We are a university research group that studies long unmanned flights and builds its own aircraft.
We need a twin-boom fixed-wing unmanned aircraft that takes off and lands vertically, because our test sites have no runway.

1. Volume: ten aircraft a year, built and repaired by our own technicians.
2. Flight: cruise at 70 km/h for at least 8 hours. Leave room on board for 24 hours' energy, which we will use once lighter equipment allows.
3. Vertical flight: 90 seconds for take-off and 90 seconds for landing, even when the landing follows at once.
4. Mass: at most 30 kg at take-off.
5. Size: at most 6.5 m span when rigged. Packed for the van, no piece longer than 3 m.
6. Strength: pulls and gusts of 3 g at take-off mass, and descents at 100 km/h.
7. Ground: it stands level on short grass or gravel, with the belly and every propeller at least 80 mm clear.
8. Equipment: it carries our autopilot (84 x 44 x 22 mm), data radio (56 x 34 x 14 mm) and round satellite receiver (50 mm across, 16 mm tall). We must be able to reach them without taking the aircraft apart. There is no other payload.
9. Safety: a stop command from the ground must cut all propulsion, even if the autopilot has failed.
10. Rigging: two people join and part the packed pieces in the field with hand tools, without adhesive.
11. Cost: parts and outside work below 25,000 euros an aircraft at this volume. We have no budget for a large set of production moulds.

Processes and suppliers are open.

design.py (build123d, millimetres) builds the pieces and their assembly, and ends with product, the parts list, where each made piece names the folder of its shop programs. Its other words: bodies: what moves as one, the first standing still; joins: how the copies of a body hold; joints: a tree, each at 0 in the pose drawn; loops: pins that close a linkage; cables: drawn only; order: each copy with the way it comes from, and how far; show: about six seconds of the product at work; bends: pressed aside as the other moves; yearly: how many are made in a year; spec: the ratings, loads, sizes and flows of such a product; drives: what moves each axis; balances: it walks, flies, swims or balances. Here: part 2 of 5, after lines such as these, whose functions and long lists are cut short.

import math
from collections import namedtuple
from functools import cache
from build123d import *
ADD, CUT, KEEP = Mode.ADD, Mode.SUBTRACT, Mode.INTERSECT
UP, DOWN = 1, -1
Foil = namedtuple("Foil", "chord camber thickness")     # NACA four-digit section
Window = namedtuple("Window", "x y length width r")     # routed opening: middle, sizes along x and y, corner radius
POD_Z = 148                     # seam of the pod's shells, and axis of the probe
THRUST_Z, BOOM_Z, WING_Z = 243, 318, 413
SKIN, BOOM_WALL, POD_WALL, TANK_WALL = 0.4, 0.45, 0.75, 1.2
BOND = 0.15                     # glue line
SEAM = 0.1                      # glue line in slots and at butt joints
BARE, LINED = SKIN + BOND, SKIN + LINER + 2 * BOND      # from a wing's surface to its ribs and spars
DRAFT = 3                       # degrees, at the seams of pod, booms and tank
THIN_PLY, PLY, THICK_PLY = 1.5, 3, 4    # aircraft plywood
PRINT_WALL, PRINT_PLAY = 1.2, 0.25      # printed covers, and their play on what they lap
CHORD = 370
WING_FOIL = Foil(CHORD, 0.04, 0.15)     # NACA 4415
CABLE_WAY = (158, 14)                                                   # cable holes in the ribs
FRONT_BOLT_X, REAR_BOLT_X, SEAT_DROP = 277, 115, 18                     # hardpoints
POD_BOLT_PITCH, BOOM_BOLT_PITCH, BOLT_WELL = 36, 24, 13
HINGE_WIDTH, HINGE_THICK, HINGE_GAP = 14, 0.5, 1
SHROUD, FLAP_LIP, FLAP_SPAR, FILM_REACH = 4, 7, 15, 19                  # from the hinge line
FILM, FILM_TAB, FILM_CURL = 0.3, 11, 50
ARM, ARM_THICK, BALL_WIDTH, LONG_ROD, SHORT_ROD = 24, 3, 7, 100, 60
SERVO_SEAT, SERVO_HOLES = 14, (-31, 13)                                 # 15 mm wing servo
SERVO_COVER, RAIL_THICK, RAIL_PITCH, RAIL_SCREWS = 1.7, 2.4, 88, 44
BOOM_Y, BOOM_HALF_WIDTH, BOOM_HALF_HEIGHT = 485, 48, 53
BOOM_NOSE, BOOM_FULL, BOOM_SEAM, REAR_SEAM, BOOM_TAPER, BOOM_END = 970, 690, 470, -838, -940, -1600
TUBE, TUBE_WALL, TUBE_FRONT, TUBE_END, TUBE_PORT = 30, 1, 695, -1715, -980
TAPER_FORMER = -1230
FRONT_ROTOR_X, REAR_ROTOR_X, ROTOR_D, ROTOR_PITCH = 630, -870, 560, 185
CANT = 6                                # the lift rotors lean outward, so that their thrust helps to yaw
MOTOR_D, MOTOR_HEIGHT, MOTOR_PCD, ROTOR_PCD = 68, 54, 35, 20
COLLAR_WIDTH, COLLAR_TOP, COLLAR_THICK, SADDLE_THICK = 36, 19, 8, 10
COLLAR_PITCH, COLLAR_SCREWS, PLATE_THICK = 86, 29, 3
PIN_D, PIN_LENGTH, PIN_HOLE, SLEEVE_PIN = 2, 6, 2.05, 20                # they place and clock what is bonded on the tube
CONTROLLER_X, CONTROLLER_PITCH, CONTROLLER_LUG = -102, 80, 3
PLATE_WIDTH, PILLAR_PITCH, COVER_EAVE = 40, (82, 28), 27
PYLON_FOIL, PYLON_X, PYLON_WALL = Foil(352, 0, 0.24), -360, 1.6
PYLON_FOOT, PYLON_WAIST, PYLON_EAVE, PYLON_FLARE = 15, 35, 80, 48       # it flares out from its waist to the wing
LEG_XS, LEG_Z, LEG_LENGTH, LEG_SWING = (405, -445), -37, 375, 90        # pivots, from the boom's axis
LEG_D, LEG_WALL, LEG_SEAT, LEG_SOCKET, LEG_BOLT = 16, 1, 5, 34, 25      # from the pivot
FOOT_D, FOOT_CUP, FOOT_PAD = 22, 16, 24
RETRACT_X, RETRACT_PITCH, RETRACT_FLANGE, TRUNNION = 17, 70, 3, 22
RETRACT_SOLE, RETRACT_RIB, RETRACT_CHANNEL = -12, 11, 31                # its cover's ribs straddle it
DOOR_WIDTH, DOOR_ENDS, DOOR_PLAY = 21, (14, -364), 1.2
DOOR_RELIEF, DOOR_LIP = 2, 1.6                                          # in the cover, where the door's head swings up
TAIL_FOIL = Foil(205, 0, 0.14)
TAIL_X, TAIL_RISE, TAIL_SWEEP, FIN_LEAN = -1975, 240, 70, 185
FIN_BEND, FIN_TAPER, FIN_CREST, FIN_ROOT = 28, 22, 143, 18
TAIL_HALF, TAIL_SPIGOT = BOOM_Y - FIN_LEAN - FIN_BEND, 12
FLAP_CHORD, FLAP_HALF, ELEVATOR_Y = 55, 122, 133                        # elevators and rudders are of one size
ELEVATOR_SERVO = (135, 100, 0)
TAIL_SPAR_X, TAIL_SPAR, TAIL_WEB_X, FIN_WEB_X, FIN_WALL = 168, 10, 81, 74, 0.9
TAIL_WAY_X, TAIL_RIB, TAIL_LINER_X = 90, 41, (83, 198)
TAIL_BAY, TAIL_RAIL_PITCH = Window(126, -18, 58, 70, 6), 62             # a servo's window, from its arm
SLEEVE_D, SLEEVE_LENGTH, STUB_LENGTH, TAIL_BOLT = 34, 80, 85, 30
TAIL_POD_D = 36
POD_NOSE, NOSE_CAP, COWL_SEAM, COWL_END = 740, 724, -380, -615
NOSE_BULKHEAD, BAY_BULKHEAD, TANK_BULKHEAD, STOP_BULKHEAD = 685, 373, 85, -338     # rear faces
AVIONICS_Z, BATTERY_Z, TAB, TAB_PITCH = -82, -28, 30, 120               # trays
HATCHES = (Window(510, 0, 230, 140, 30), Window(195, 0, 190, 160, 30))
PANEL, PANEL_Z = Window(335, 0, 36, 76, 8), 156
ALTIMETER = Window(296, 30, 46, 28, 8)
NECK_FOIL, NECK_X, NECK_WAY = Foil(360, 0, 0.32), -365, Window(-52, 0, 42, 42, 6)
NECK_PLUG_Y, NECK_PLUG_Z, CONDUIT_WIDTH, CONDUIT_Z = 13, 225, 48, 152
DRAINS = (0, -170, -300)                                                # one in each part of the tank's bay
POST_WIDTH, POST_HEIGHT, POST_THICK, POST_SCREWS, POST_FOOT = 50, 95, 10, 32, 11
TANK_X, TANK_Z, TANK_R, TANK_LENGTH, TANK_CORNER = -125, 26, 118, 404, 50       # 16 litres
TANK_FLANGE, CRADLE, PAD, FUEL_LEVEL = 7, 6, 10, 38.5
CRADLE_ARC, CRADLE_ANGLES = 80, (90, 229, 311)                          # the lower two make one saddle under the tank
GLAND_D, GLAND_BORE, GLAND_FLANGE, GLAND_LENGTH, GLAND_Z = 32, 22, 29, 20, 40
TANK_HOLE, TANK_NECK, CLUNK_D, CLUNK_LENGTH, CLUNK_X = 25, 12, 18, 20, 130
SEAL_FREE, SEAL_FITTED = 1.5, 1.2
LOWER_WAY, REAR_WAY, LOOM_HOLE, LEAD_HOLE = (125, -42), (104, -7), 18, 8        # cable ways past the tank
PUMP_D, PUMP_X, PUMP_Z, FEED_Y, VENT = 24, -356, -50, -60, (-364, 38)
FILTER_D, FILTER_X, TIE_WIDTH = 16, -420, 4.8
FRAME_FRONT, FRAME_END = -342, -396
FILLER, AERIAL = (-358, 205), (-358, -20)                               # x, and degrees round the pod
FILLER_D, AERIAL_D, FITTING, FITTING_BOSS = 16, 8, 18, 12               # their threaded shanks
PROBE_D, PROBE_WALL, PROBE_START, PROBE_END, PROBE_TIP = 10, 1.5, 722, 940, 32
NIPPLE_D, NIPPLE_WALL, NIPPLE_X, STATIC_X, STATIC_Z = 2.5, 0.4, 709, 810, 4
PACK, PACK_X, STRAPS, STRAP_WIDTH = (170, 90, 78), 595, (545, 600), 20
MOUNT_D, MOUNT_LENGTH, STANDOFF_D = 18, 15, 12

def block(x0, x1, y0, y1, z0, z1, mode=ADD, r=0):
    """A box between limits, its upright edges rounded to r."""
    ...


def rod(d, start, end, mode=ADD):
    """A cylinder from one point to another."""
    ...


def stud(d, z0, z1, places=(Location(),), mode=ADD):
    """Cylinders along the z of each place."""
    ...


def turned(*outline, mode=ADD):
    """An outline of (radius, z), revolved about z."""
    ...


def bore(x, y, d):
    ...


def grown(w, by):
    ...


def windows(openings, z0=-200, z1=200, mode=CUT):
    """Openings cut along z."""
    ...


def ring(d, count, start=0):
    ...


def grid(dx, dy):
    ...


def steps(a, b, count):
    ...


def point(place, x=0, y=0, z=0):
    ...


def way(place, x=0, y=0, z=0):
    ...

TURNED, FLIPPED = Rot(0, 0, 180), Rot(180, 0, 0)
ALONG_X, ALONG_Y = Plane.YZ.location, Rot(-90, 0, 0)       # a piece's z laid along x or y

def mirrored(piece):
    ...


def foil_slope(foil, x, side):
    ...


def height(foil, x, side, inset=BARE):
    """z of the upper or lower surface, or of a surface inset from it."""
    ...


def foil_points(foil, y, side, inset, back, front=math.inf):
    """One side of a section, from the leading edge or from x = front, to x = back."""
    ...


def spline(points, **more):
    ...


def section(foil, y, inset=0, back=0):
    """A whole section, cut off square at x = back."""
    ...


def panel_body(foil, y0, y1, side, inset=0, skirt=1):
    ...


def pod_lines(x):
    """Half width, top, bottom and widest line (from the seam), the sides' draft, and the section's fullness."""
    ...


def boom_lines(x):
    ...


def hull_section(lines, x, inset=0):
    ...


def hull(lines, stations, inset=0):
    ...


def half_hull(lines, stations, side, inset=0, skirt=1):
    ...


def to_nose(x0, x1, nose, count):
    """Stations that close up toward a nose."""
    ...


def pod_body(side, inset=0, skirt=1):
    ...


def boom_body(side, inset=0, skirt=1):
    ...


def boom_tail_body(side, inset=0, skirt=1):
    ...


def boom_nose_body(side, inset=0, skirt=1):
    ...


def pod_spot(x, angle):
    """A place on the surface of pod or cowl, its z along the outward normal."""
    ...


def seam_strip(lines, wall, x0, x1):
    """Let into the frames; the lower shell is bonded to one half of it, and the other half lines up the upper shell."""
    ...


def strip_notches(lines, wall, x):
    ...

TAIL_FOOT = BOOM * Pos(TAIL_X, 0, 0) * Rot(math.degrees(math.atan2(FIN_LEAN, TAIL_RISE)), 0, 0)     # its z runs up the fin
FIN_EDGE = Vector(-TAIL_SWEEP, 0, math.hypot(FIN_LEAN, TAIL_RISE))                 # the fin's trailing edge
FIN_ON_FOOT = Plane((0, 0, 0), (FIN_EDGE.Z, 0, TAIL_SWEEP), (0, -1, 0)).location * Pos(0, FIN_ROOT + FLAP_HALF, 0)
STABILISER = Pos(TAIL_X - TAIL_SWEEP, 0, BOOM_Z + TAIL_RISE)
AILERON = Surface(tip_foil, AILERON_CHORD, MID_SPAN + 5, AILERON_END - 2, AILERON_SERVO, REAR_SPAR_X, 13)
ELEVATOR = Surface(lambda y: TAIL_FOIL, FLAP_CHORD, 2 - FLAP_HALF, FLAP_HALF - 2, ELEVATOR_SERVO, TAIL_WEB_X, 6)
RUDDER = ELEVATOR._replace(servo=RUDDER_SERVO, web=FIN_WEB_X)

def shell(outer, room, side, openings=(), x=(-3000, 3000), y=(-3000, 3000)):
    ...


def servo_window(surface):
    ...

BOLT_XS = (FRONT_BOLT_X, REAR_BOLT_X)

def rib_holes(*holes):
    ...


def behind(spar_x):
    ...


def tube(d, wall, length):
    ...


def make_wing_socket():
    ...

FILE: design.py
def make_wing_plug():
    with BuildPart() as part:
        turned((0, -26), (3.5, -26), (5.5, -16), (5.5, -3), (4, -3), (4, 5.5), (0, 5.5))
    return part.part


# ---- Hinges, servos and linkages ----

def hinge_place(surface):
    """The middle of the hinge strip, under the lower skin."""
    foils = [surface.foil_at(y) for y in steps(surface.y0, surface.y1, 8)]
    z = min(height(foil, surface.hinge, DOWN, -HINGE_THICK / 2 - 0.03) for foil in foils)
    return Pos(surface.hinge, (surface.y0 + surface.y1) / 2, z) * Rot(0, -math.degrees(foil_slope(foils[4], surface.hinge, DOWN)), 0)


FILM_SEAT = FLAP_CHORD - FLAP_LIP - 3
FILM_AXIS = Pos(hinge_place(ELEVATOR).position) * Rot(0, -math.degrees(foil_slope(TAIL_FOIL, FILM_SEAT, UP)), 0)
FILM_R = round(point(FILM_AXIS.inverse(), FILM_SEAT, 0, height(TAIL_FOIL, FILM_SEAT, UP, SKIN + SEAM + FILM)).Z, 1)


def make_tail_gap_film():
    """Bonded to an elevator or rudder and curled about its hinge, it closes the gap at every angle."""
    with BuildPart() as part:
        block(-FILM_TAB, 0, ELEVATOR.y0, ELEVATOR.y1, FILM_R, FILM_R + FILM)
        revolve(part.faces().sort_by(Axis.X)[-1], Axis.Y, FILM_CURL)
    return part.part


def hinge_strip(surface):
    with BuildPart() as part:
        Box(HINGE_WIDTH, surface.y1 - surface.y0, HINGE_THICK)
    return part.part


def make_aileron_hinge():
    return hinge_strip(AILERON)


def make_tail_flap_hinge():
    return hinge_strip(ELEVATOR)


def horn_eye(surface):
    return surface.hinge, hinge_place(surface).position.Z - ARM


def horn(surface):
    """Its tab is bonded to a rib inside the control surface."""
    foil, (x, z) = surface.foil_at(surface.servo[1]), horn_eye(surface)
    front = behind(surface.hinge - FLAP_SPAR)
    back, under = front - 18, z + ARM - 3
    with BuildPart() as part:
        with BuildSketch(Plane.XZ):
            with BuildLine():
                flank = Polyline((x + 3, z + 4), (front, under), (front, height(foil, front, UP, 1)), (back, height(foil, back, UP, 1)), (back, under), (x - 3, z - 4))
                ThreePointArc(flank @ 1, (x + 4, z - 3), flank @ 0)
            make_face()
            with Locations((x, z)):
                Circle(1.5, mode=CUT)
        extrude(amount=ARM_THICK / 2, both=True)
    return part.part


def make_aileron_horn():
    return horn(AILERON)


def make_tail_flap_horn():
    return horn(ELEVATOR)


RAILS, TAIL_RAILS = grid(0, RAIL_PITCH), [Pos(0, TAIL_BAY.y, 0) * rail for rail in grid(0, TAIL_RAIL_PITCH)]


def rail_holes(surface):
    """Two places on the lower surface, their z along its outward normal."""
    foil, xs = surface.foil_at(surface.servo[1]), [servo_window(surface).x + k * RAIL_SCREWS / 2 for k in (1, -1)]
    return [Pos(x, 0, height(foil, x, DOWN, 0)) * Rot(0, -math.degrees(foil_slope(foil, x, DOWN)), 0) * FLIPPED for x in xs]


def cover_rail(surface, lap):
    """Bonded inside the skin across an end of the servo's window, it takes two of the cover's screws."""
    foil, opening = surface.foil_at(surface.servo[1]), servo_window(surface)
    with BuildPart() as part:
        add(panel_body(foil, -9, 9, DOWN, BARE))
        windows([Window(opening.x, 0, opening.length + 2 * lap, 16, 3)], mode=KEEP)
        add(panel_body(foil, -10, 10, DOWN, BARE + RAIL_THICK, 2), mode=CUT)
        stud(6, -6, SEAM, rail_holes(surface))
        stud(1.7, -6, SEAM, rail_holes(surface), CUT)
    return part.part


def make_wing_cover_rail():
    return cover_rail(AILERON, 8)


def make_tail_cover_rail():
    return cover_rail(ELEVATOR, 6)


def servo_cover(surface, rails):
    foil, opening = surface.foil_at(surface.servo[1]), servo_window(surface)
    add(panel_body(foil, -60, 60, DOWN, -SERVO_COVER))
    windows([grown(opening, 4)._replace(y=opening.y - surface.servo[1])], mode=KEEP)
    add(panel_body(foil, -61, 61, DOWN, -BOND, 2), mode=CUT)
    windows([Window(surface.servo[0], 0, 28, 6, 2)])
    stud(2.6, -1, 3, on(rails, *rail_holes(surface)), CUT)


def make_wing_servo_cover():
    with BuildPart() as part:
        servo_cover(AILERON, RAILS)
    return part.part


@cache
def make_left_tail_servo_cover():
    """The servo is screwed to a fork on its inside, and comes out with it."""
    x = ELEVATOR_SERVO[0]
    with BuildPart() as part:
        servo_cover(ELEVATOR, TAIL_RAILS)
        with BuildPart():
            extrude(section(TAIL_FOIL, -SERVO_SEAT, -1), PLY, dir=(0, -1, 0))
            block(x + SERVO_HOLES[0] - 5, x + SERVO_HOLES[1] + 5, -60, 60, -30, 5, KEEP)
            block(x - 27.3, x + 9.3, -60, 60, -7.8, 5, CUT)
            rib_holes(*((x + hole, 0, 2.4) for hole in SERVO_HOLES))
    return part.part


def make_right_tail_servo_cover():
    return mirrored(make_left_tail_servo_cover())


def make_servo():
    """Motor, four steel gear stages and position sensor in a sealed case; the arm's middle plane is z = 0."""
    with BuildPart() as part:
        block(-27, 9, -7.5, 7.5, -38, -7, r=1.5)
        block(SERVO_HOLES[0] - 3, SERVO_HOLES[1] + 3, -7.5, 7.5, -SERVO_SEAT, 2 - SERVO_SEAT, r=1.5)
        stud(12, -7, -5)
        stud(5.06, -14, -5, mode=CUT)
        windows([bore(x, 0, 2.2) for x in SERVO_HOLES])
    return part.part


def lever():
    """An arm along x with an M3 hole for a ball link."""
    windows([Window(ARM / 2, 0, ARM + 8, 8, 4)], -ARM_THICK / 2, ARM_THICK / 2, ADD)
    windows([bore(ARM, 0, 3)])


def make_servo_output():
    with BuildPart() as part:
        lever()
        stud(7.5, -4.9, 0)
        stud(5, -13.9, 2.5)
    return part.part


def make_ball_link():
    with BuildPart() as part:
        Cylinder(5, 4)
        rod(3.6, (-4, 0, 0), (-8, 0, 0))
        rod(6, (-7, 0, 0), (-20, 0, 0))
        Sphere(3.53, mode=CUT)
        rod(3, (-8.5, 0, 0), (-20, 0, 0), CUT)
    return part.part


def make_link_ball():
    with BuildPart() as part:
        Sphere(3.5)
        Cylinder(2.4, BALL_WIDTH)
        Hole(1.55)
    return part.part


def threaded_rod(length):
    with BuildPart() as part:
        stud(3, -length, 0)
    return part.part


def make_long_pushrod():
    return threaded_rod(LONG_ROD)


def make_short_pushrod():
    return threaded_rod(SHORT_ROD)


# ---- Fins and tail fittings ----

STUB_X = TUBE_END - 1 - STUB_LENGTH
FIN_RUN, FIN_HEAD = FIN_EDGE.length + FIN_BEND - SEAM, TAIL_FOOT.inverse() * STABILISER * Pos(0, TAIL_HALF, 0)


def fin_section(run, inset):
    """At a run along the trailing edge, which rises straight from the boom and bends into the stabiliser; the nose shortens toward the boom."""
    up, bend = FIN_EDGE.normalized(), max(run + FIN_BEND - FIN_EDGE.length, 0) / (2 * FIN_BEND - SEAM)
    turn = way(FIN_HEAD, y=-1) - up
    at, heading = up * run + turn * (FIN_BEND - SEAM) * bend ** 2, up + turn * bend
    stretch, taper = heading.length / math.hypot(heading.Y, heading.Z), FIN_TAPER * (1 - at.dot(way(FIN_HEAD, z=1)) / TAIL_RISE)
    lower, upper = (foil_points(TAIL_FOIL, 0, side, inset, 10 * inset) for side in (DOWN, UP))
    across, nose = Vector(1, 0, 0).cross(heading).normalized(), upper[0].X - FIN_CREST
    points = [at + Vector(stretch * p.X - taper * (max(p.X - FIN_CREST, 0) / nose) ** 2, 0, 0) + across * p.Z for p in lower[:0:-1] + upper]
    return Face(Wire([spline(points), Edge.make_line(points[-1], points[0])]))


def fin_wall(run):
    """It doubles into the bend, which takes the stabiliser's end moment."""
    share = min(max((run + 1.5 * FIN_BEND - FIN_EDGE.length) / FIN_BEND, 0), 1)
    return FIN_WALL * (1 + math.sin(share * math.pi / 2) ** 2)


def fin_room():
    """The hollow, less the main web, the rudder bay's walls, the hinge's backing and the bosses for the servo's cover."""
    with BuildPart() as frame:
        block(TAIL_SPAR_X - 0.7, TAIL_SPAR_X + 0.7, -FLAP_HALF - 25, FLAP_HALF - 5, -20, 20)
        block(-20, FIN_WEB_X + 1, -FLAP_HALF - 1, FLAP_HALF + 1, -20, 20)
        stud(6, -6, 0, on(TAIL_RAILS, *rail_holes(RUDDER)))
    with BuildPart() as room:
        loft([fin_section(run, fin_wall(run)) for run in steps(1, FIN_RUN - 2, 36)])
        add(FIN_ON_FOOT * frame.part, mode=CUT)
    return room.part


def rudder_bay():
    """The hinge lies on the outer face; the gap film swings in under the inner one."""
    hinge, shroud = FLAP_CHORD + HINGE_GAP / 2, FLAP_CHORD + SHROUD
    with BuildPart() as bay:
        with BuildSketch(Plane.XZ):
            Polygon((-20, -15), (hinge, -15), (hinge, height(TAIL_FOIL, hinge, DOWN, FIN_WALL)), (FIN_WEB_X, -7),
                    *((x, height(TAIL_FOIL, x, UP, FIN_WALL)) for x in (FIN_WEB_X, shroud)), (shroud, 15), (-20, 15), align=None)
        extrude(amount=FLAP_HALF, both=True)
    return bay.part


def fin_spigot():
    """Bonded inside the stabiliser's skins, with a seat for its spar."""
    with BuildPart() as spigot:
        extrude(section(TAIL_FOIL, 1, BARE, 15), TAIL_SPIGOT + 1, dir=(0, -1, 0))
        extrude(section(TAIL_FOIL, 1, BARE + fin_wall(FIN_RUN), 25), TAIL_SPIGOT + 1, dir=(0, -1, 0), mode=CUT)
        block(TAIL_SPAR_X - 7, TAIL_SPAR_X + 7, -TAIL_SPIGOT, 1, -12.2, 12.2)
        rod(TAIL_SPAR + 0.3, (TAIL_SPAR_X, -TAIL_SPIGOT, 0), (TAIL_SPAR_X, 1, 0), CUT)
    return spigot.part


@cache
def make_left_fin():
    """In one piece with the slim pod that takes the tail's stub, and with the bend into the stabiliser."""
    r, seat, front = TAIL_POD_D / 2, STUB_X - TAIL_X, TUBE_END - SLEEVE_LENGTH / 2 - TAIL_X
    room, bay, spigot, screws = fin_room(), rudder_bay(), fin_spigot(), on([FIN_ON_FOOT], *on(TAIL_RAILS, *rail_holes(RUDDER)))
    with BuildPart() as part:
        with BuildSketch():
            with BuildLine():
                Polyline((50, r), (front, r), (front, 0), (-12, 0), (-12, 5))
                TangentArc((50, r), (-12, 5), tangent=(-1, 0))
            make_face()
        revolve(axis=Axis.X)
        loft([fin_section(run, 0) for run in steps(0, FIN_RUN, 36)])
        add(room, mode=CUT)
        add(FIN_ON_FOOT * bay, mode=CUT)
        add(FIN_HEAD * spigot)
        with BuildSketch():
            Polygon((-13, 0), (-13, 2.5), (10, 11), (50, r - 1.2), (seat - 6, r - 1.2), (seat - 3, 13), (seat, 13), (seat, TUBE / 2 + BOND), (front, TUBE / 2 + BOND), (front, 0), align=None)
        revolve(axis=Axis.X, mode=CUT)
        with BuildSketch(Plane(FIN_ON_FOOT * Pos(TAIL_BAY.x, TAIL_BAY.y, 0))):
            RectangleRounded(TAIL_BAY.length, TAIL_RAIL_PITCH - 12, 4)
        extrude(amount=-20, mode=CUT)
        stud(5, -0.5, SEAM, screws)
        stud(1.7, -6.5, SEAM, screws, CUT)
        stud(14, -1, 4, [FIN_HEAD * Pos(x, 0, 0) * ALONG_Y for x in (TAIL_WAY_X, 115, 140)], CUT)
    return part.part


def make_right_fin():
    return mirrored(make_left_fin())


def make_tail_stub():
    with BuildPart() as part:
        add(tube(TUBE, TUBE_WALL, STUB_LENGTH))
        rod(4.2, (0, -TUBE, STUB_LENGTH + 1 - TAIL_BOLT), (0, TUBE, STUB_LENGTH + 1 - TAIL_BOLT), CUT)
    return part.part


def make_stub_plug():
    """Keeps the tail bolt from crushing the tubes; the servo lead passes beside the bolt."""
    with BuildPart() as part:
        Cylinder(TUBE / 2 - TUBE_WALL - SEAM, 10)
        windows([Window(k * 7.5, 0, 8, 15, 4) for k in (1, -1)])
        rod(4.3, (0, -TUBE, 0), (0, TUBE, 0), CUT)
    return part.part


def make_tail_socket():
    return make_wing_socket()


def make_tail_plug():
    return make_wing_plug()


SLEEVE_BORE = TUBE + 0.2


def make_tail_sleeve():
    """Half of it is pinned and bonded on the boom; the other half takes the tail's stub and a cross bolt."""
    with BuildPart() as part:
        Cylinder(SLEEVE_D / 2, SLEEVE_LENGTH)
        Hole(SLEEVE_BORE / 2)
        chamfer(part.edges().filter_by(GeomType.CIRCLE), 0.5)
        rod(4.2, (0, -TUBE, -TAIL_BOLT), (0, TUBE, -TAIL_BOLT), CUT)
        rod(PIN_HOLE, (0, 0, SLEEVE_PIN), (TUBE, 0, SLEEVE_PIN), CUT)
    return part.part


# ---- Booms and lift drives ----

BOOM_WAY_X = CABLE_WAY[0] - CHORD
SADDLE_TOP = WING_Z - SEAT_DROP - BOOM_Z
BOOM_PLUG, BOOM_PLUG_Z = (40, 18), 62
PLATE_ENDS = (CONTROLLER_X - CONTROLLER_PITCH / 2 - 6, COLLAR_PITCH / 2 + 6)
PLATE, MOTOR_WAY = Window(sum(PLATE_ENDS) / 2, 0, PLATE_ENDS[1] - PLATE_ENDS[0], PLATE_WIDTH, 5), bore(0, 0, MOTOR_D + 5)


def motor_openings(x, ahead):
    """A motor lifts out through them with its plate and controller."""
    lean = 2 * math.tan(math.radians(CANT))
    return [w._replace(x=x + ahead * w.x, width=w.width + round(lean * z)) for w, z in ((MOTOR_WAY, MOTOR_HEIGHT - 8), (grown(PLATE, 2), BOOM_HALF_HEIGHT))]


BOOM_NOSE_OPENINGS, BOOM_TAIL_OPENINGS = motor_openings(FRONT_ROTOR_X, 1), motor_openings(REAR_ROTOR_X, -1)
BOOM_OPENINGS = [*(Window(x - CHORD, 0, SADDLE_THICK + 3, COLLAR_WIDTH + 2, 2.5) for x in BOLT_XS),
                 Window(BOOM_WAY_X, 0, 56, 28, 6), BOOM_TAIL_OPENINGS[1]]
LEG_SLOT = Window(8 - LEG_LENGTH / 2, 0, LEG_LENGTH + 18, DOOR_WIDTH + 2 * DOOR_PLAY, 2.5)
RETRACT_BASE = Window(RETRACT_X, 0, RETRACT_PITCH + 10, COLLAR_WIDTH, 3)
RETRACT_WAY = grown(RETRACT_BASE, 1)        # a retract comes out through it with its leg
LEG_OPENINGS = [w._replace(x=x + w.x) for x in LEG_XS for w in (RETRACT_WAY, LEG_SLOT)]
BOOM_MIDDLE, BOOM_TAIL = (REAR_SEAM + SEAM, BOOM_SEAM - SEAM), (BOOM_END, REAR_SEAM - SEAM)
BOOM_STRIP = (boom_lines, BOOM_WALL, BOOM_END + 130, BOOM_NOSE - 40)


def make_boom_upper_shell():
    return shell(boom_body(UP), boom_body(UP, BOOM_WALL), UP, BOOM_OPENINGS, BOOM_MIDDLE)


def make_boom_lower_shell():
    return shell(boom_body(DOWN), boom_body(DOWN, BOOM_WALL), DOWN, LEG_OPENINGS, BOOM_MIDDLE)


def make_boom_tail_upper_shell():
    return shell(boom_tail_body(UP), boom_tail_body(UP, BOOM_WALL), UP, BOOM_TAIL_OPENINGS, BOOM_TAIL)


def make_boom_tail_lower_shell():
    return shell(boom_tail_body(DOWN), boom_tail_body(DOWN, BOOM_WALL), DOWN, x=BOOM_TAIL)


def make_boom_nose_upper_shell():
    return shell(boom_nose_body(UP), boom_nose_body(UP, BOOM_WALL), UP, BOOM_NOSE_OPENINGS, (BOOM_SEAM + SEAM, 3000))


def make_boom_nose_lower_shell():
    return shell(boom_nose_body(DOWN), boom_nose_body(DOWN, BOOM_WALL), DOWN, x=(BOOM_SEAM + SEAM, 3000))


def make_boom_seam_strip():
    return seam_strip(*BOOM_STRIP)


POST_XS = [x - CHORD for x in BOLT_XS]
COLLAR_XS = [x + k * COLLAR_PITCH / 2 for x in (FRONT_ROTOR_X, REAR_ROTOR_X) for k in (1, -1)]
LEG_COLLAR_XS = [x + RETRACT_X + k * RETRACT_PITCH / 2 for x in LEG_XS for k in (1, -1)]
PIN_XS = [*POST_XS, *COLLAR_XS, *LEG_COLLAR_XS, TUBE_END + SLEEVE_PIN]
CANTED = Rot(-CANT, 0, 0)


def make_boom_tube():
    with BuildPart() as part:
        add(tube(TUBE, TUBE_WALL, TUBE_FRONT - TUBE_END))
        rod(LEAD_HOLE, (0, 0, TUBE_PORT - TUBE_END), (TUBE, 0, TUBE_PORT - TUBE_END), CUT)
        stud(PIN_HOLE, 0, TUBE, [Pos(0, 0, x - TUBE_END) * ALONG_X for x in PIN_XS], CUT)
    return part.part


def make_clocking_pin():
    with BuildPart() as part:
        stud(PIN_D, 0, PIN_LENGTH)
        chamfer(part.edges().filter_by(GeomType.CIRCLE), 0.2)
    return part.part


def former(x, ways, thick=PLY):
    with BuildPart() as part:
        extrude(Pos(-x - thick / 2, 0, 0) * hull_section(boom_lines, x, BOOM_WALL + BOND), thick, dir=(1, 0, 0))
        strip_notches(boom_lines, BOOM_WALL, x)
        for y, z, d in ((0, 0, TUBE + 2 * SEAM), *ways):
            rod(d, (-thick, y, z), (thick, y, z), CUT)
    return part.part


TOP_WAY, SIDE_WAY = 33, 31


def make_boom_former():
    return former(0, [(0, TOP_WAY, 24), (0, -TOP_WAY, 24), (SIDE_WAY, 0, 20), (-SIDE_WAY, 0, 20)])


def make_taper_former():
    return former(TAPER_FORMER - PLY / 2, [])


def make_seam_former():
    """Backs the boom's rear seam, and is open on top for the motor plate."""
    with BuildPart() as part:
        add(former(0, [(0, -TOP_WAY, 24), (SIDE_WAY, 0, 14), (-SIDE_WAY, 0, 14)], 2 * PLY))
        block(-9, 9, -BOOM_TAIL_OPENINGS[1].width / 2, BOOM_TAIL_OPENINGS[1].width / 2, 13, BOOM_HALF_HEIGHT, CUT)
    return part.part


LEAD_IN = 0.5


def collar(top, thick, pitch, thread, depth, hole=None, cant=0):
    """Pinned and bonded on the boom's tube, with two tapped holes in its flat top."""
    r = COLLAR_WIDTH / 2
    with BuildPart() as part:
        with BuildSketch():
            with BuildLine():
                Polyline((-r, 0), (-r, top), (r, top), (r, 0))
                ThreePointArc((r, 0), (0, -r), (-r, 0))
            make_face()
            Circle(SLEEVE_BORE / 2, mode=CUT)
        extrude(amount=thick / 2, both=True)
        chamfer(part.edges().filter_by(GeomType.CIRCLE).filter_by(lambda edge: edge.is_closed), LEAD_IN)
        stud(PIN_HOLE, 0, COLLAR_WIDTH, [Rot(0, 0, cant) * ALONG_X], CUT)
        if hole:
            windows([hole])
        for k in (1, -1):
            rod(thread, (k * pitch / 2, top, 0), (k * pitch / 2, top - depth, 0), CUT)
    return part.part


SADDLE_WINDOW, SADDLE_TAP, COLLAR_TAP = Window(0, 37, 27, 34, 6), 17, 7


def make_boom_saddle():
    return collar(SADDLE_TOP, SADDLE_THICK, BOOM_BOLT_PITCH, 6, SADDLE_TAP, SADDLE_WINDOW)


def make_motor_collar():
    return collar(COLLAR_TOP, COLLAR_THICK, COLLAR_SCREWS, 3, COLLAR_TAP, cant=CANT)


def under_wing(z):
    extrude(Pos(-CHORD, 0, z) * section(WING_FOIL, -150, -2 * BOND), 300, dir=(0, 1, 0), mode=CUT)


def fairing(foil, x, z0, z1, wall):
    """A streamlined sleeve that reaches up to the wing's underside."""
    upright = Pos(x, 0, 0) * Rot(90, 0, 0)
    extrude(upright * section(foil, z0), z1 - z0, dir=(0, 0, 1))
    extrude(upright * section(foil, z0, wall, 8), z1 - z0, dir=(0, 0, 1), mode=CUT)
    under_wing(z1)


def pylon_section(z, inset):
    """A streamlined section that swells toward the wing, most of all just behind the leading edge."""
    flare, nose = PYLON_FLARE * (max(z - inset - PYLON_WAIST, 0) / (PYLON_EAVE - PYLON_WAIST)) ** 2, PYLON_FOIL.chord - inset
    left = [Vector(PYLON_X + p.X, p.Z + 4.2 * flare * math.sqrt(max(1 - p.X / nose, 0)) * (p.X / nose) ** 3, z)
            for p in foil_points(PYLON_FOIL, 0, UP, inset, 6 * inset)]
    points = [Vector(p.X, -p.Y, z) for p in left[:0:-1]] + left
    return Face(Wire([spline(points), Edge.make_line(points[-1], points[0])]))


def make_pylon():
    top = WING_Z - BOOM_Z
    with BuildPart() as room:
        loft([pylon_section(z, PYLON_WALL) for z in steps(PYLON_FOOT, top + 1, 8)])
        block(BOOM_WAY_X - 27, BOOM_WAY_X + 27, -99, 99, BOOM_PLUG_Z - 3, BOOM_PLUG_Z, CUT)       # bridge for the boom's socket
    with BuildPart() as part:
        loft([pylon_section(z, 0) for z in steps(PYLON_FOOT, top, 8)])
        extrude(hull_section(boom_lines, 0, -SEAM), CHORD, dir=(-1, 0, 0), mode=CUT)
        under_wing(top)
        add(room.part, mode=CUT)
        windows([Window(BOOM_WAY_X, 0, BOOM_PLUG[0] + 0.4, BOOM_PLUG[1] + 0.4, 3)])
    return part.part


def make_boom_socket():
    with BuildPart() as part:
        windows([Window(0, 0, *BOOM_PLUG, 3)], -9, 6, ADD)
        windows([grown(Window(0, 0, *BOOM_PLUG, 3), 3)], 0, 1.5, ADD)
        windows([grown(Window(0, 0, *BOOM_PLUG, 3), -2)], -2, 6)
    return part.part


def make_boom_plug():
    with BuildPart() as part:
        windows([Window(0, 0, *BOOM_PLUG, 3)], 6, 16, ADD)
        windows([grown(Window(0, 0, *BOOM_PLUG, 3), -1.98)], -1.5, 6, ADD)
    return part.part


MOTOR_HOLES, COLLAR_HOLES = ring(MOTOR_PCD, 4, 45), grid(COLLAR_PITCH, COLLAR_SCREWS)
CONTROLLER_HOLES, PILLARS = ([Pos(CONTROLLER_X, 0, 0) * p for p in grid(*pitch)] for pitch in ((CONTROLLER_PITCH, 0), PILLAR_PITCH))
ROTOR_HOLES, ROTOR_HUB = ring(ROTOR_PCD, 4, 45), 10

def make_motor_plate():
    """Carries a lift motor (4 x M4 on a 35 mm circle), and is its controller's heat sink."""
    with BuildPart() as part:
        windows([PLATE], 0, PLATE_THICK, ADD)
        windows([bore(0, 0, 20), Window(CONTROLLER_X, 0, 64, 22, 8), Window(-38, 0, 32, 16, 8), Window(33, 0, 22, 16, 8)])
        stud(4.5, 0, PLATE_THICK, MOTOR_HOLES, CUT)
        stud(3.4, 0, PLATE_THICK, COLLAR_HOLES, CUT)
        stud(3, 0, PLATE_THICK, CONTROLLER_HOLES + PILLARS, CUT)
    return part.part


@cache
def make_motor_cover():
    """Laps the boom's opening, stands on the motor plate on four hollow pillars, and has cooling slots over the controller."""
    foot, pillars = COLLAR_TOP + PLATE_THICK, on([CANTED], *PILLARS)

    def boom(outside, mode):
        extrude(Pos(PLATE.x, 0, 0) * hull_section(boom_lines, 0, -outside), PLATE.length / 2 + 7, both=True, mode=mode)

    with BuildPart() as part:
        block(PLATE_ENDS[0] - 6, PLATE_ENDS[1] + 6, -BOOM_HALF_WIDTH, BOOM_HALF_WIDTH, COVER_EAVE, 2 * BOOM_HALF_HEIGHT)
        boom(PRINT_PLAY, CUT)
        stud(9, foot, 2 * BOOM_HALF_HEIGHT, pillars)
        boom(PRINT_PLAY + PRINT_WALL, KEEP)
        stud(6.4, foot + CONTROLLER_LUG, 2 * BOOM_HALF_HEIGHT, pillars, CUT)
        stud(3.4, foot, 2 * BOOM_HALF_HEIGHT, pillars, CUT)
        stud(MOTOR_WAY.width, 0, 2 * BOOM_HALF_HEIGHT, [CANTED], CUT)
        windows([Window(CONTROLLER_X + 13 * k, 0, 5, 34, 2.5) for k in range(-2, 3)])
    return part.part


def make_mirrored_motor_cover():
    return mirrored(make_motor_cover())


def make_lift_motor_stator():
    with BuildPart() as part:
        turned((5.03, 0), (24, 0), (MOTOR_D / 2, 4), (MOTOR_D / 2, 10), (12, 10), (12, 13), (29.5, 13), (29.5, 42), (12, 42), (12, 44.9), (5.03, 44.9))
        stud(4, 0, 8, MOTOR_HOLES, CUT)
    return part.part


def make_lift_motor_bell():
    with BuildPart() as part:
        turned((0, 2), (5, 2), (5, 45), (30, 45), (30, 11), (MOTOR_D / 2, 11), (MOTOR_D / 2, 46), (15, 50), (15, MOTOR_HEIGHT),
               (3, MOTOR_HEIGHT), (3, MOTOR_HEIGHT + 5), (2.5, MOTOR_HEIGHT + 5.5), (0, MOTOR_HEIGHT + 5.5))
        stud(11, 44, 52, ring(46, 6), CUT)
        stud(3, MOTOR_HEIGHT - 8, MOTOR_HEIGHT, ROTOR_HOLES, CUT)
    return part.part


def make_lift_controller():
    with BuildPart() as part:
        block(-35, 35, -18, 18, 0, 14, r=3)
        windows([Window(0, 0, CONTROLLER_PITCH + 8, 8, 4)], 0, CONTROLLER_LUG, ADD)
        with Locations(*((0, y, 15.5) for y in steps(-15, 15, 6))):
            Box(62, 1.5, 3)
        stud(3.4, 0, CONTROLLER_LUG, grid(CONTROLLER_PITCH, 0), CUT)
    return part.part


BLADE = ((0.16, 0.72, 0.22), (0.26, 0.95, 0.15), (0.38, 1, 0.12), (0.52, 0.94, 0.11), (0.66, 0.82, 0.1), (0.8, 0.66, 0.1), (0.92, 0.46, 0.1), (1, 0.2, 0.1))   # radius, chord, thickness


def airscrew(d, pitch, chord, hub_d, hub, pilot, holes, hole_d):
    """Two twisted blades that thrust toward +z when they turn clockwise, seen from there."""
    rows = [(hub_d / 6, 0.6 * hub_d, 0.3, 0.1), *((f * d / 2, c * chord, t, min(math.atan(pitch / (math.pi * f * d)), 1.7 * f)) for f, c, t in BLADE)]
    faces = [Pos(0, r, hub / 2) * Rot(0, -math.degrees(twist), 0) * Pos(-0.55 * c, 0, 0) * section(Foil(4 * c, 0.04, t), 0).scale(0.25) for r, c, t, twist in rows]
    with BuildPart() as part:
        stud(hub_d, 0, hub)
        for turn in (Location(), TURNED):
            loft([turn * face for face in faces])
        stud(pilot, -5, hub + 5, mode=CUT)
        stud(hole_d, -5, hub + 5, holes, CUT)
    return part.part


@cache
def make_clockwise_rotor():
    return airscrew(ROTOR_D, ROTOR_PITCH, 48, 32, ROTOR_HUB, 6.1, ROTOR_HOLES, 3.2)


def make_anticlockwise_rotor():
    return mirrored(make_clockwise_rotor())


# ---- Landing legs, each drawn stowed about its pivot ----

RETRACT_TOP, STRUT_LENGTH = -COLLAR_TOP - LEG_Z, LEG_LENGTH - LEG_SEAT - FOOT_PAD
RETRACT_HOLES = [Pos(RETRACT_X, 0, RETRACT_TOP - RETRACT_FLANGE) * hole * FLIPPED for hole in grid(RETRACT_PITCH, COLLAR_SCREWS)]
STRUT_HOLE, STRUT_SEAT = Pos(-LEG_BOLT, 0, 0) * ALONG_Y, TRUNNION / 2 - 1.5


def make_leg_collar():
    return collar(COLLAR_TOP, COLLAR_THICK, COLLAR_SCREWS, 3, COLLAR_TAP)


def make_retract():
    """A gear motor's lead screw swings the trunnion between two cheeks, and locks it at both ends."""
    with BuildPart() as part:
        windows([RETRACT_BASE], RETRACT_TOP - RETRACT_FLANGE, RETRACT_TOP, ADD)
        block(-12, 56, -11.5, 11.5, RETRACT_SOLE, RETRACT_TOP, r=2)
        block(-12, 46, -15, 15, RETRACT_SOLE, RETRACT_TOP, r=2)
        block(-12, 22, -TRUNNION / 2 - 0.05, TRUNNION / 2 + 0.05, RETRACT_SOLE, RETRACT_TOP - RETRACT_FLANGE, CUT)
        stud(6.06, -15, 15, [ALONG_Y], CUT)
        stud(3.4, -RETRACT_FLANGE, 0, RETRACT_HOLES, CUT)
    return part.part


def make_retract_trunnion():
    """Takes a 16 mm strut, which a cross screw holds and clocks."""
    with BuildPart() as part:
        stud(TRUNNION, -TRUNNION / 2, TRUNNION / 2, [ALONG_Y])
        stud(6, -15, 15, [ALONG_Y])
        block(-LEG_SOCKET, 0, -TRUNNION / 2, TRUNNION / 2, -10, 10)
        stud(LEG_D + 0.1, -LEG_SOCKET, -LEG_SEAT, [ALONG_X], CUT)
        chamfer(part.edges().filter_by(GeomType.CIRCLE).sort_by(Axis.X)[0], LEAD_IN)
        for d, start in ((3, -TRUNNION / 2), (3.2, 0), (6.2, STRUT_SEAT)):
            stud(d, start, TRUNNION / 2, [STRUT_HOLE], CUT)
    return part.part


def make_leg_strut():
    with BuildPart() as part:
        add(tube(LEG_D, LEG_WALL, STRUT_LENGTH))
        stud(3.2, -LEG_D, LEG_D, [Pos(0, 0, LEG_BOLT - LEG_SEAT) * ALONG_Y], CUT)
    return part.part


def make_leg_foot():
    """Its solid end cushions the touchdown."""
    with BuildPart() as part:
        stud(FOOT_D, -FOOT_CUP, FOOT_PAD)
        fillet(part.edges().group_by(Axis.Z)[-1], 6)
        stud(LEG_D - 0.2, -FOOT_CUP, 0, mode=CUT)
    return part.part


def make_leg_door():
    """Bonded to the strut by a spine and three saddles, it closes the boom's slot."""
    (front, back), belly = DOOR_ENDS, 0.2 - BOOM_HALF_HEIGHT - LEG_Z
    with BuildPart() as part:
        windows([Window((front + back) / 2, 0, front - back, DOOR_WIDTH, 1.5)], belly, belly + 1, ADD)
        start, end = LEG_SOCKET + 6, LEG_LENGTH - FOOT_PAD - FOOT_CUP - 6
        block(-end, -start, -PRINT_WALL / 2, PRINT_WALL / 2, belly, -LEG_D / 2)
        windows([Window(-x, 0, 8, 10, 1) for x in steps(start, end, 2)], belly, -LEG_D / 2 + 1.5, ADD)
        stud(LEG_D + 2 * SEAM, -LEG_LENGTH, 0, [ALONG_X], CUT)
    return part.part


def make_retract_cover():
    """Flush in the boom round the door's head; it peels off the retract, and bares the four screws."""
    floor = LEG_Z + RETRACT_SOLE - BOND
    with BuildPart() as part:
        windows([grown(RETRACT_WAY, -HATCH_PLAY)], -2 * BOOM_HALF_HEIGHT, floor + RETRACT_RIB, ADD)
        block(-RETRACT_WAY.length, RETRACT_WAY.length, -RETRACT_CHANNEL / 2, RETRACT_CHANNEL / 2, floor, LEG_Z, CUT)
        extrude(hull_section(boom_lines, 0, 0), RETRACT_WAY.length, both=True, mode=KEEP)
        windows([LEG_SLOT])
        windows([LEG_SLOT._replace(x=LEG_SLOT.x + DOOR_RELIEF)], DOOR_LIP - BOOM_HALF_HEIGHT, LEG_Z)
    return part.part


# ---- Pod ----

LINING = POD_WALL + BOND
WING_FRAMES = tuple(zip(POST_XS, (2 * THICK_PLY, PLY)))        # the front one carries most of the pod's weight
POST_TOP = WING_Z - SEAT_DROP - POD_Z
POST_SCREW_Z, POST_HOLE = POST_TOP - POST_HEIGHT + POST_FOOT, 4.3
POD_OPENINGS = {UP: [*HATCHES, PANEL, NECK_WAY, *(Window(x, 0, POST_THICK + 3, POST_WIDTH + 3, 2.5) for x in POST_XS)],
                DOWN: [grown(ALTIMETER, 0.5), bore(*VENT, 7), *(bore(x, 0, 8) for x in DRAINS)]}
POD_STRIP = (pod_lines, POD_WALL, FRAME_FRONT + 1, NOSE_BULKHEAD - 1)
HATCH_PLAY = 0.6
SIDE_HOLES = ((FILLER, FILLER_D + 1), (AERIAL, AERIAL_D + 1))


def make_pod_upper_shell():
    return shell(pod_body(UP), pod_body(UP, POD_WALL), UP, POD_OPENINGS[UP], (COWL_SEAM + 2 * SEAM, NOSE_CAP))


def make_pod_lower_shell():
    with BuildPart() as part:
        add(shell(pod_body(DOWN), pod_body(DOWN, POD_WALL), DOWN, POD_OPENINGS[DOWN], (COWL_SEAM + 2 * SEAM, NOSE_CAP)))
        for spot, d in SIDE_HOLES:
            stud(d, -4, 4, [pod_spot(*spot)], CUT)
    return part.part


def make_pod_seam_strip():
    return seam_strip(*POD_STRIP)


def roof(outline, inset):
    """What lies under the pod's roof, inside an outline."""
    windows([outline], 20, 200, ADD)
    add(pod_body(UP, inset), mode=KEEP)


def hatch_screws(opening):
    """One near each corner."""
    places = []
    for corner in grid(opening.length - 36, opening.width - 36):
        x, y = opening.x + corner.position.X, corner.position.Y
        half, *_, n = pod_lines(x)
        places.append(pod_spot(x, math.degrees(math.atan2((1 - abs(y / half) ** n) ** (1 / n), y / half))))
    return places


def hatch_body(opening, inset=0, skirt=1):
    reach = opening.length / 2 + 15
    return half_hull(pod_lines, steps(opening.x - reach, opening.x + reach, 12), UP, inset, skirt)


def hatch(opening):
    with BuildPart() as part:
        add(hatch_body(opening))
        windows([grown(opening, -HATCH_PLAY)], 20, 200, KEEP)
        add(hatch_body(opening, POD_WALL), mode=CUT)
        stud(3.4, -3, 3, hatch_screws(opening), CUT)
    return part.part


def make_battery_hatch():
    return hatch(HATCHES[0])


def make_avionics_hatch():
    return hatch(HATCHES[1])


def insert_bosses(places, inset):
    stud(9, -8, -inset - 0.4, places)
    stud(4, -8, 0, places, CUT)


def hatch_frame(opening):
    with BuildPart() as part:
        roof(grown(opening, 8), LINING)
        add(pod_body(UP, LINING + 1.3), mode=CUT)
        windows([grown(opening, -8)._replace(r=58)])
        insert_bosses(hatch_screws(opening), LINING)
    return part.part


def make_battery_hatch_frame():
    return hatch_frame(HATCHES[0])


def make_avionics_hatch_frame():
    return hatch_frame(HATCHES[1])


ARMING, SWITCH_Y = Window(PANEL.x, 14, 12, 24, 2), -20


def make_switch_panel():
    """A shallow well in the roof for the arming plug and the ignition switch."""
    with BuildPart() as part:
        roof(grown(PANEL, 8), LINING)
        add(pod_body(UP, LINING + 1.3), mode=CUT)
        with BuildPart():
            roof(grown(PANEL, 1.5), LINING + 0.6)
            block(0, POD_NOSE, -99, 99, PANEL_Z - 2, 200, KEEP)
        windows([PANEL], PANEL_Z)
        windows([grown(ARMING, 0.2)])
        with Locations((PANEL.x, SWITCH_Y, PANEL_Z)):
            Box(19.2, 12.9, 10, mode=CUT)       # 19 x 13 rocker switch
    return part.part


def make_ignition_switch():
    with BuildPart() as part:
        block(-9.5, 9.5, -6.35, 6.35, -11, 0)
        block(-10.5, 10.5, -7.5, 7.5, 0, 2)
        with Locations((-3.5, 0, -14), (3.5, 0, -14)):
            Box(0.8, 4.8, 6.2)
        with BuildSketch(Plane.XZ):
            Polygon((-8.3, 2), (8.3, 2), (8.3, 5.1), (-8.3, 3.1), align=None)
        extrude(amount=5, both=True)
    return part.part


def make_arming_socket():
    body = ARMING._replace(x=0, y=0)
    with BuildPart() as part:
        windows([body], -16, 0, ADD)
        windows([grown(body, 3)], 0, 2, ADD)
        windows([grown(body, -1)], -9, 2)
    return part.part


def make_arming_plug():
    body = ARMING._replace(x=0, y=0)
    with BuildPart() as part:
        windows([grown(body, -0.98)], -8.5, 2, ADD)
        windows([body], 2, 14, ADD)
        rod(6, (-9, 0, 8), (9, 0, 8), CUT)
    return part.part


def make_nose_cap():
    with BuildPart() as part:
        add(hull(pod_lines, to_nose(NOSE_CAP + 2 * SEAM, POD_NOSE - 0.5, POD_NOSE, 6)))
        add(hull(pod_lines, steps(NOSE_CAP - 14, NOSE_CAP + 1, 4), LINING))
        add(hull(pod_lines, steps(NOSE_CAP - 15, NOSE_CAP + 3, 4), LINING + 1.6), mode=CUT)
        rod(PROBE_D + 6, (PROBE_START - 6, 0, 0), (NOSE_CAP + 6, 0, 0))
        rod(PROBE_D + 0.2, (PROBE_START, 0, 0), (POD_NOSE, 0, 0), CUT)
        rod(PROBE_D - 2, (PROBE_START - 2, 0, 0), (POD_NOSE, 0, 0), CUT)        # static chamber
        stud(NIPPLE_D + SEAM, NIPPLE_X, PROBE_START, [Pos(0, 0, z) * ALONG_X for z in (0, STATIC_Z)], CUT)
    return part.part


PROBE_LENGTH = PROBE_END - PROBE_TIP - PROBE_START
PITOT_HEAD = ((1.3, -10), (2.95, -10), (3.45, -9.5), (3.45, 0), (7, 0), (7, PROBE_TIP - 12), (2, PROBE_TIP), (1, PROBE_TIP), (1, 14.1), (1.3, 14))
PITOT_PIPE, STATIC_PIPE = PROBE_END - PROBE_TIP + 10 - NIPPLE_X, PROBE_START - 2 - NIPPLE_X
STATIC_PORT, STATIC_PORTS = 1.5, [Pos(0, 0, STATIC_X - PROBE_START) * place * ALONG_X for place in ring(PROBE_D, 4)]


def make_probe_tube():
    """Static pressure comes in by four ports and runs aft round the pitot pipe."""
    with BuildPart() as part:
        add(tube(PROBE_D, PROBE_WALL, PROBE_LENGTH))
        stud(STATIC_PORT, -PROBE_WALL - 1, 1, STATIC_PORTS, CUT)
    return part.part


def make_pitot_pipe():
    return tube(NIPPLE_D, NIPPLE_WALL, PITOT_PIPE)


def make_static_pipe():
    return tube(NIPPLE_D, NIPPLE_WALL, STATIC_PIPE)


def make_pitot_head():
    with BuildPart() as part:
        turned(*PITOT_HEAD)
    return part.part


def bulkhead_blank(x, thick=PLY):
    narrow = x + thick if x > 0 else x
    extrude(Pos(x - narrow, 0, 0) * hull_section(pod_lines, narrow, LINING), thick, dir=(1, 0, 0))
    strip_notches(pod_lines, POD_WALL, narrow)


def bulkhead_holes(*holes):
    """Round holes given as (y, z, d), on both sides."""
    for y, z, d in holes:
        for side in {y, -y}:
            rod(d, (COWL_END, side, z), (POD_NOSE, side, z), CUT)


def tab_slots(top, pitch):
    for y in {-pitch / 2, pitch / 2}:
        block(0, POD_NOSE, y - TAB / 2 - SEAM, y + TAB / 2 + SEAM, top - PLY - SEAM, top + SEAM, CUT)


def tabs(x, pitch):
    for y in {-pitch / 2, pitch / 2}:
        block(x - 1, x + PLY + 1, y - TAB / 2, y + TAB / 2, -PLY, 0)


PITOT_WAY = 49


def make_nose_bulkhead():
    with BuildPart() as part:
        add(hull(pod_lines, steps(NOSE_BULKHEAD, NOSE_BULKHEAD + PLY, 2), LINING))
        tab_slots(BATTERY_Z, 0)
        bulkhead_holes((PITOT_WAY, STATIC_Z / 2, 10), (0, 16, 50))
    return part.part


def make_bay_bulkhead():
    with BuildPart() as part:
        bulkhead_blank(BAY_BULKHEAD)
        tab_slots(BATTERY_Z, TAB_PITCH)
        tab_slots(AVIONICS_Z, TAB_PITCH)
        with BuildSketch(Plane.YZ.offset(BAY_BULKHEAD)):
            with Locations((0, 62)):
                RectangleRounded(200, 156, 70)
        extrude(amount=PLY, mode=CUT)
    return part.part


def make_tank_bulkhead():
    """Shuts the tank's drained bay off from the electrics; the leads are set in its grommets with sealant."""
    with BuildPart() as part:
        bulkhead_blank(TANK_BULKHEAD)
        tab_slots(AVIONICS_Z, TAB_PITCH)
        bulkhead_holes((*LOWER_WAY, LOOM_HOLE))
        block(0, POD_NOSE, 2 - CONDUIT_WIDTH / 2, CONDUIT_WIDTH / 2 - 2, CONDUIT_Z + 2, CONDUIT_Z + 20, CUT)
    return part.part


def make_harness_conduit():
    """Bonded under the roof, it leads the wing's harness over the tank, from the bulkhead up into the wing seat."""
    back, half = NECK_WAY.x - NECK_WAY.length / 2 - 1.5, CONDUIT_WIDTH / 2
    with BuildPart() as part:
        block(back - 4, TANK_BULKHEAD - SEAM, -half - 6, half + 6, CONDUIT_Z, 200)
        add(pod_body(UP, LINING + 1.3), mode=CUT)
        block(back, TANK_BULKHEAD - SEAM, -half, half, CONDUIT_Z, 200)
        add(pod_body(UP, LINING), mode=KEEP)
        block(back + PRINT_WALL, TANK_BULKHEAD, PRINT_WALL - half, half - PRINT_WALL, CONDUIT_Z + PRINT_WALL, 200, CUT)
    return part.part


def wing_frame(post_x, thick):
    """A ring round the tank that hangs from a wing post."""
    with BuildPart() as part:
        bulkhead_blank(post_x + POST_THICK / 2, thick)
        bulkhead_holes((0, TANK_Z, 2 * (TANK_R + CRADLE)), (TANK_R + CRADLE, TANK_Z, 8), (*LOWER_WAY, LOOM_HOLE), (POST_SCREWS / 2, POST_SCREW_Z, POST_HOLE))
    return part.part


def make_front_wing_frame():
    return wing_frame(*WING_FRAMES[0])


def make_rear_wing_frame():
    return wing_frame(*WING_FRAMES[1])


def make_stop_bulkhead():
    with BuildPart() as part:
        bulkhead_blank(STOP_BULKHEAD)
        bulkhead_holes((*REAR_WAY, 26), (0, 98, 112), (96, 56, 66), (58, -68, 68))
    return part.part


POST_WINDOW, POST_TAP = Window(0, -49, 38, 52, 6), 17


def make_wing_post():
    with BuildPart() as part:
        block(-POST_WIDTH / 2, POST_WIDTH / 2, -POST_HEIGHT, 0, -POST_THICK / 2, POST_THICK / 2, r=1)
        windows([POST_WINDOW, *(bore(k * POST_SCREWS / 2, POST_FOOT - POST_HEIGHT, POST_HOLE) for k in (1, -1))])
        for k in (1, -1):
            rod(7, (k * POD_BOLT_PITCH / 2, 0, 0), (k * POD_BOLT_PITCH / 2, -POST_TAP, 0), CUT)
    return part.part


def make_wing_seat():
    with BuildPart() as part:
        fairing(NECK_FOIL, NECK_X, 150, WING_Z - POD_Z, 1)
        with BuildPart():       # bridge for the wing's two sockets
            extrude(Pos(NECK_X, 0, 0) * Rot(90, 0, 0) * section(NECK_FOIL, NECK_PLUG_Z, 0.5, 8), 3, dir=(0, 0, -1))
            block(BOOM_WAY_X - 30, BOOM_WAY_X + 30, -60, 60, 0, 300, KEEP)
            windows([Window(BOOM_WAY_X, k * NECK_PLUG_Y, BOOM_PLUG[0] + 0.4, BOOM_PLUG[1] + 0.4, 3) for k in (1, -1)], 0, NECK_PLUG_Z)
        add(pod_body(UP, -SEAM), mode=CUT)
    return part.part


def make_neck_socket():
    return make_boom_socket()


def make_neck_plug():
    return make_boom_plug()


ALTIMETER_WAY = (ALTIMETER.x + 12, ALTIMETER.y + 6)


def make_avionics_tray():
    with BuildPart() as part:
        block(TANK_BULKHEAD + PLY + SEAM, BAY_BULKHEAD - SEAM, -105, 105, -PLY, 0, r=6)
        tabs(TANK_BULKHEAD, TAB_PITCH)
        tabs(BAY_BULKHEAD, TAB_PITCH)
        windows([bore(*ALTIMETER_WAY, 8), Window(215, -12, 70, 40, 12), Window(215, 56, 52, 60, 12), Window(215, -65, 52, 30, 12), *(Window(130, y, 60, 36, 12) for y in (-76, 76))])
    return part.part


def make_battery_tray():
    back, front = BAY_BULKHEAD + PLY + SEAM, NOSE_BULKHEAD - SEAM
    side = [(back, 110), (520, 100), (620, 72), (front, 44)]
    with BuildPart() as part:
        with BuildSketch():
            Polygon(*((x, -y) for x, y in side), *side[::-1], align=None)
        extrude(amount=-PLY)
        tabs(BAY_BULKHEAD, TAB_PITCH)
        tabs(NOSE_BULKHEAD, 0)
        windows([Window(x, k * (PACK[1] / 2 + 1.5), STRAP_WIDTH + 4, 4, 2) for x in STRAPS for k in (1, -1)] + [Window(472, 0, 84, 60, 12), Window(645, 0, 50, 50, 12)])
    return part.part


# ---- Fuel system ----

TANK_RIM = grown(Window(0, 0, TANK_LENGTH, 2 * TANK_R, TANK_CORNER), TANK_FLANGE)
TANK_END = Pos(-TANK_LENGTH / 2, 0, 0) * Rot(0, DRAFT - 90, 0)
GLAND = TANK_END * Pos(GLAND_Z, 0, 0)
FILTER_REACH = (FILTER_D + STANDOFF_D) / 2      # the filter lies along an engine standoff, under the cowl


def tank_body(inset=0):
    """The upper half; its ends lean in by the draft."""
    with BuildPart() as part:
        Cylinder(TANK_R - inset, 2 * TANK_LENGTH, rotation=(0, 90, 0))
        for turn in (Location(), TURNED):
            split(bisect_by=Plane(turn * TANK_END).offset(-inset), keep=Keep.BOTTOM)
        fillet(part.edges().filter_by(GeomType.LINE, reverse=True), TANK_CORNER - inset)
        split(bisect_by=Plane.XY)
    return part.part


def tank_half(gland):
    with BuildPart() as part:
        add(tank_body())
        windows([TANK_RIM], 0, TANK_WALL, ADD)
        add(tank_body(TANK_WALL), mode=CUT)
        if gland:
            stud(TANK_HOLE, -5, 5, [GLAND], CUT)
    return part.part


def make_tank_top():
    return tank_half(True)


def make_tank_bottom():
    return tank_half(False)


GLAND_SEAT, VENT_END = TANK_NECK + SEAL_FITTED, Vector(0, 0, TANK_R - 8)
CLUNK = Pos(CLUNK_X, 0, CLUNK_D / 2 + TANK_WALL - TANK_R) * ALONG_X


def make_tank_neck():
    r, spigot = GLAND_BORE / 2, TANK_HOLE / 2 - SEAM
    with BuildPart() as part:
        turned((r, -1.5), (spigot, -1.5), (spigot, 0), (22, 0), (22, 2), (GLAND_D / 2, 2), (GLAND_D / 2, TANK_NECK), (r, TANK_NECK))
    return part.part


def make_tank_gland():
    """Feed, fill and vent pass through it; its twin pipe vents the roof and carries the clunk's hose. All of it draws out through the neck."""
    with BuildPart() as part:
        stud(GLAND_BORE - 0.4, TANK_NECK - 4, GLAND_LENGTH)
        stud(GLAND_FLANGE, GLAND_SEAT, GLAND_SEAT + 2)
        rod(6, (0, 0, TANK_NECK), point(GLAND.inverse(), *VENT_END))
    return part.part


def make_gland_seal():
    return tube(GLAND_FLANGE, (GLAND_FLANGE - GLAND_BORE) / 2, SEAL_FREE)


def make_gland_nut():
    with BuildPart() as part:
        add(Pos(0, 0, 4) * nut(GLAND_BORE + 0.5, 36, GLAND_SEAT))
        stud(GLAND_D, 0, GLAND_SEAT + 2, mode=CUT)
    return part.part


def make_fuel_clunk():
    """On its soft hose it follows the petrol to either end of the tank; its wet felt lets no air in."""
    return in_line(CLUNK_D, CLUNK_LENGTH)


def make_petrol():
    with BuildPart() as part:
        Cylinder(TANK_R - TANK_WALL - 0.3, TANK_LENGTH - 11, rotation=(0, 90, 0))
        fillet(part.edges().filter_by(GeomType.CIRCLE), TANK_CORNER)
        split(bisect_by=Plane.XY.offset(FUEL_LEVEL), keep=Keep.BOTTOM)
        stud(CLUNK_D + 1, -CLUNK_LENGTH, CLUNK_LENGTH, [CLUNK], CUT)
    return part.part


def make_tank_cradle():
    with BuildPart() as part:
        with BuildSketch(Plane.XZ.rotated((0, 0, -CRADLE_ARC / 2))):
            with Locations((TANK_R + CRADLE / 2, 0)):
                Rectangle(CRADLE, PAD)
        revolve(axis=Axis.Z, revolution_arc=CRADLE_ARC)
    return part.part


def make_tank_pad():
    with BuildPart() as part:
        block(-40, 40, -20, 20, 0, PAD, r=8)
    return part.part


def pump_saddle():
    """The bridge that the pump's tie passes behind, seen along the pump."""
    with Locations((PUMP_D / 2 - 1, 0)):
        RectangleRounded(6, 14, 1)
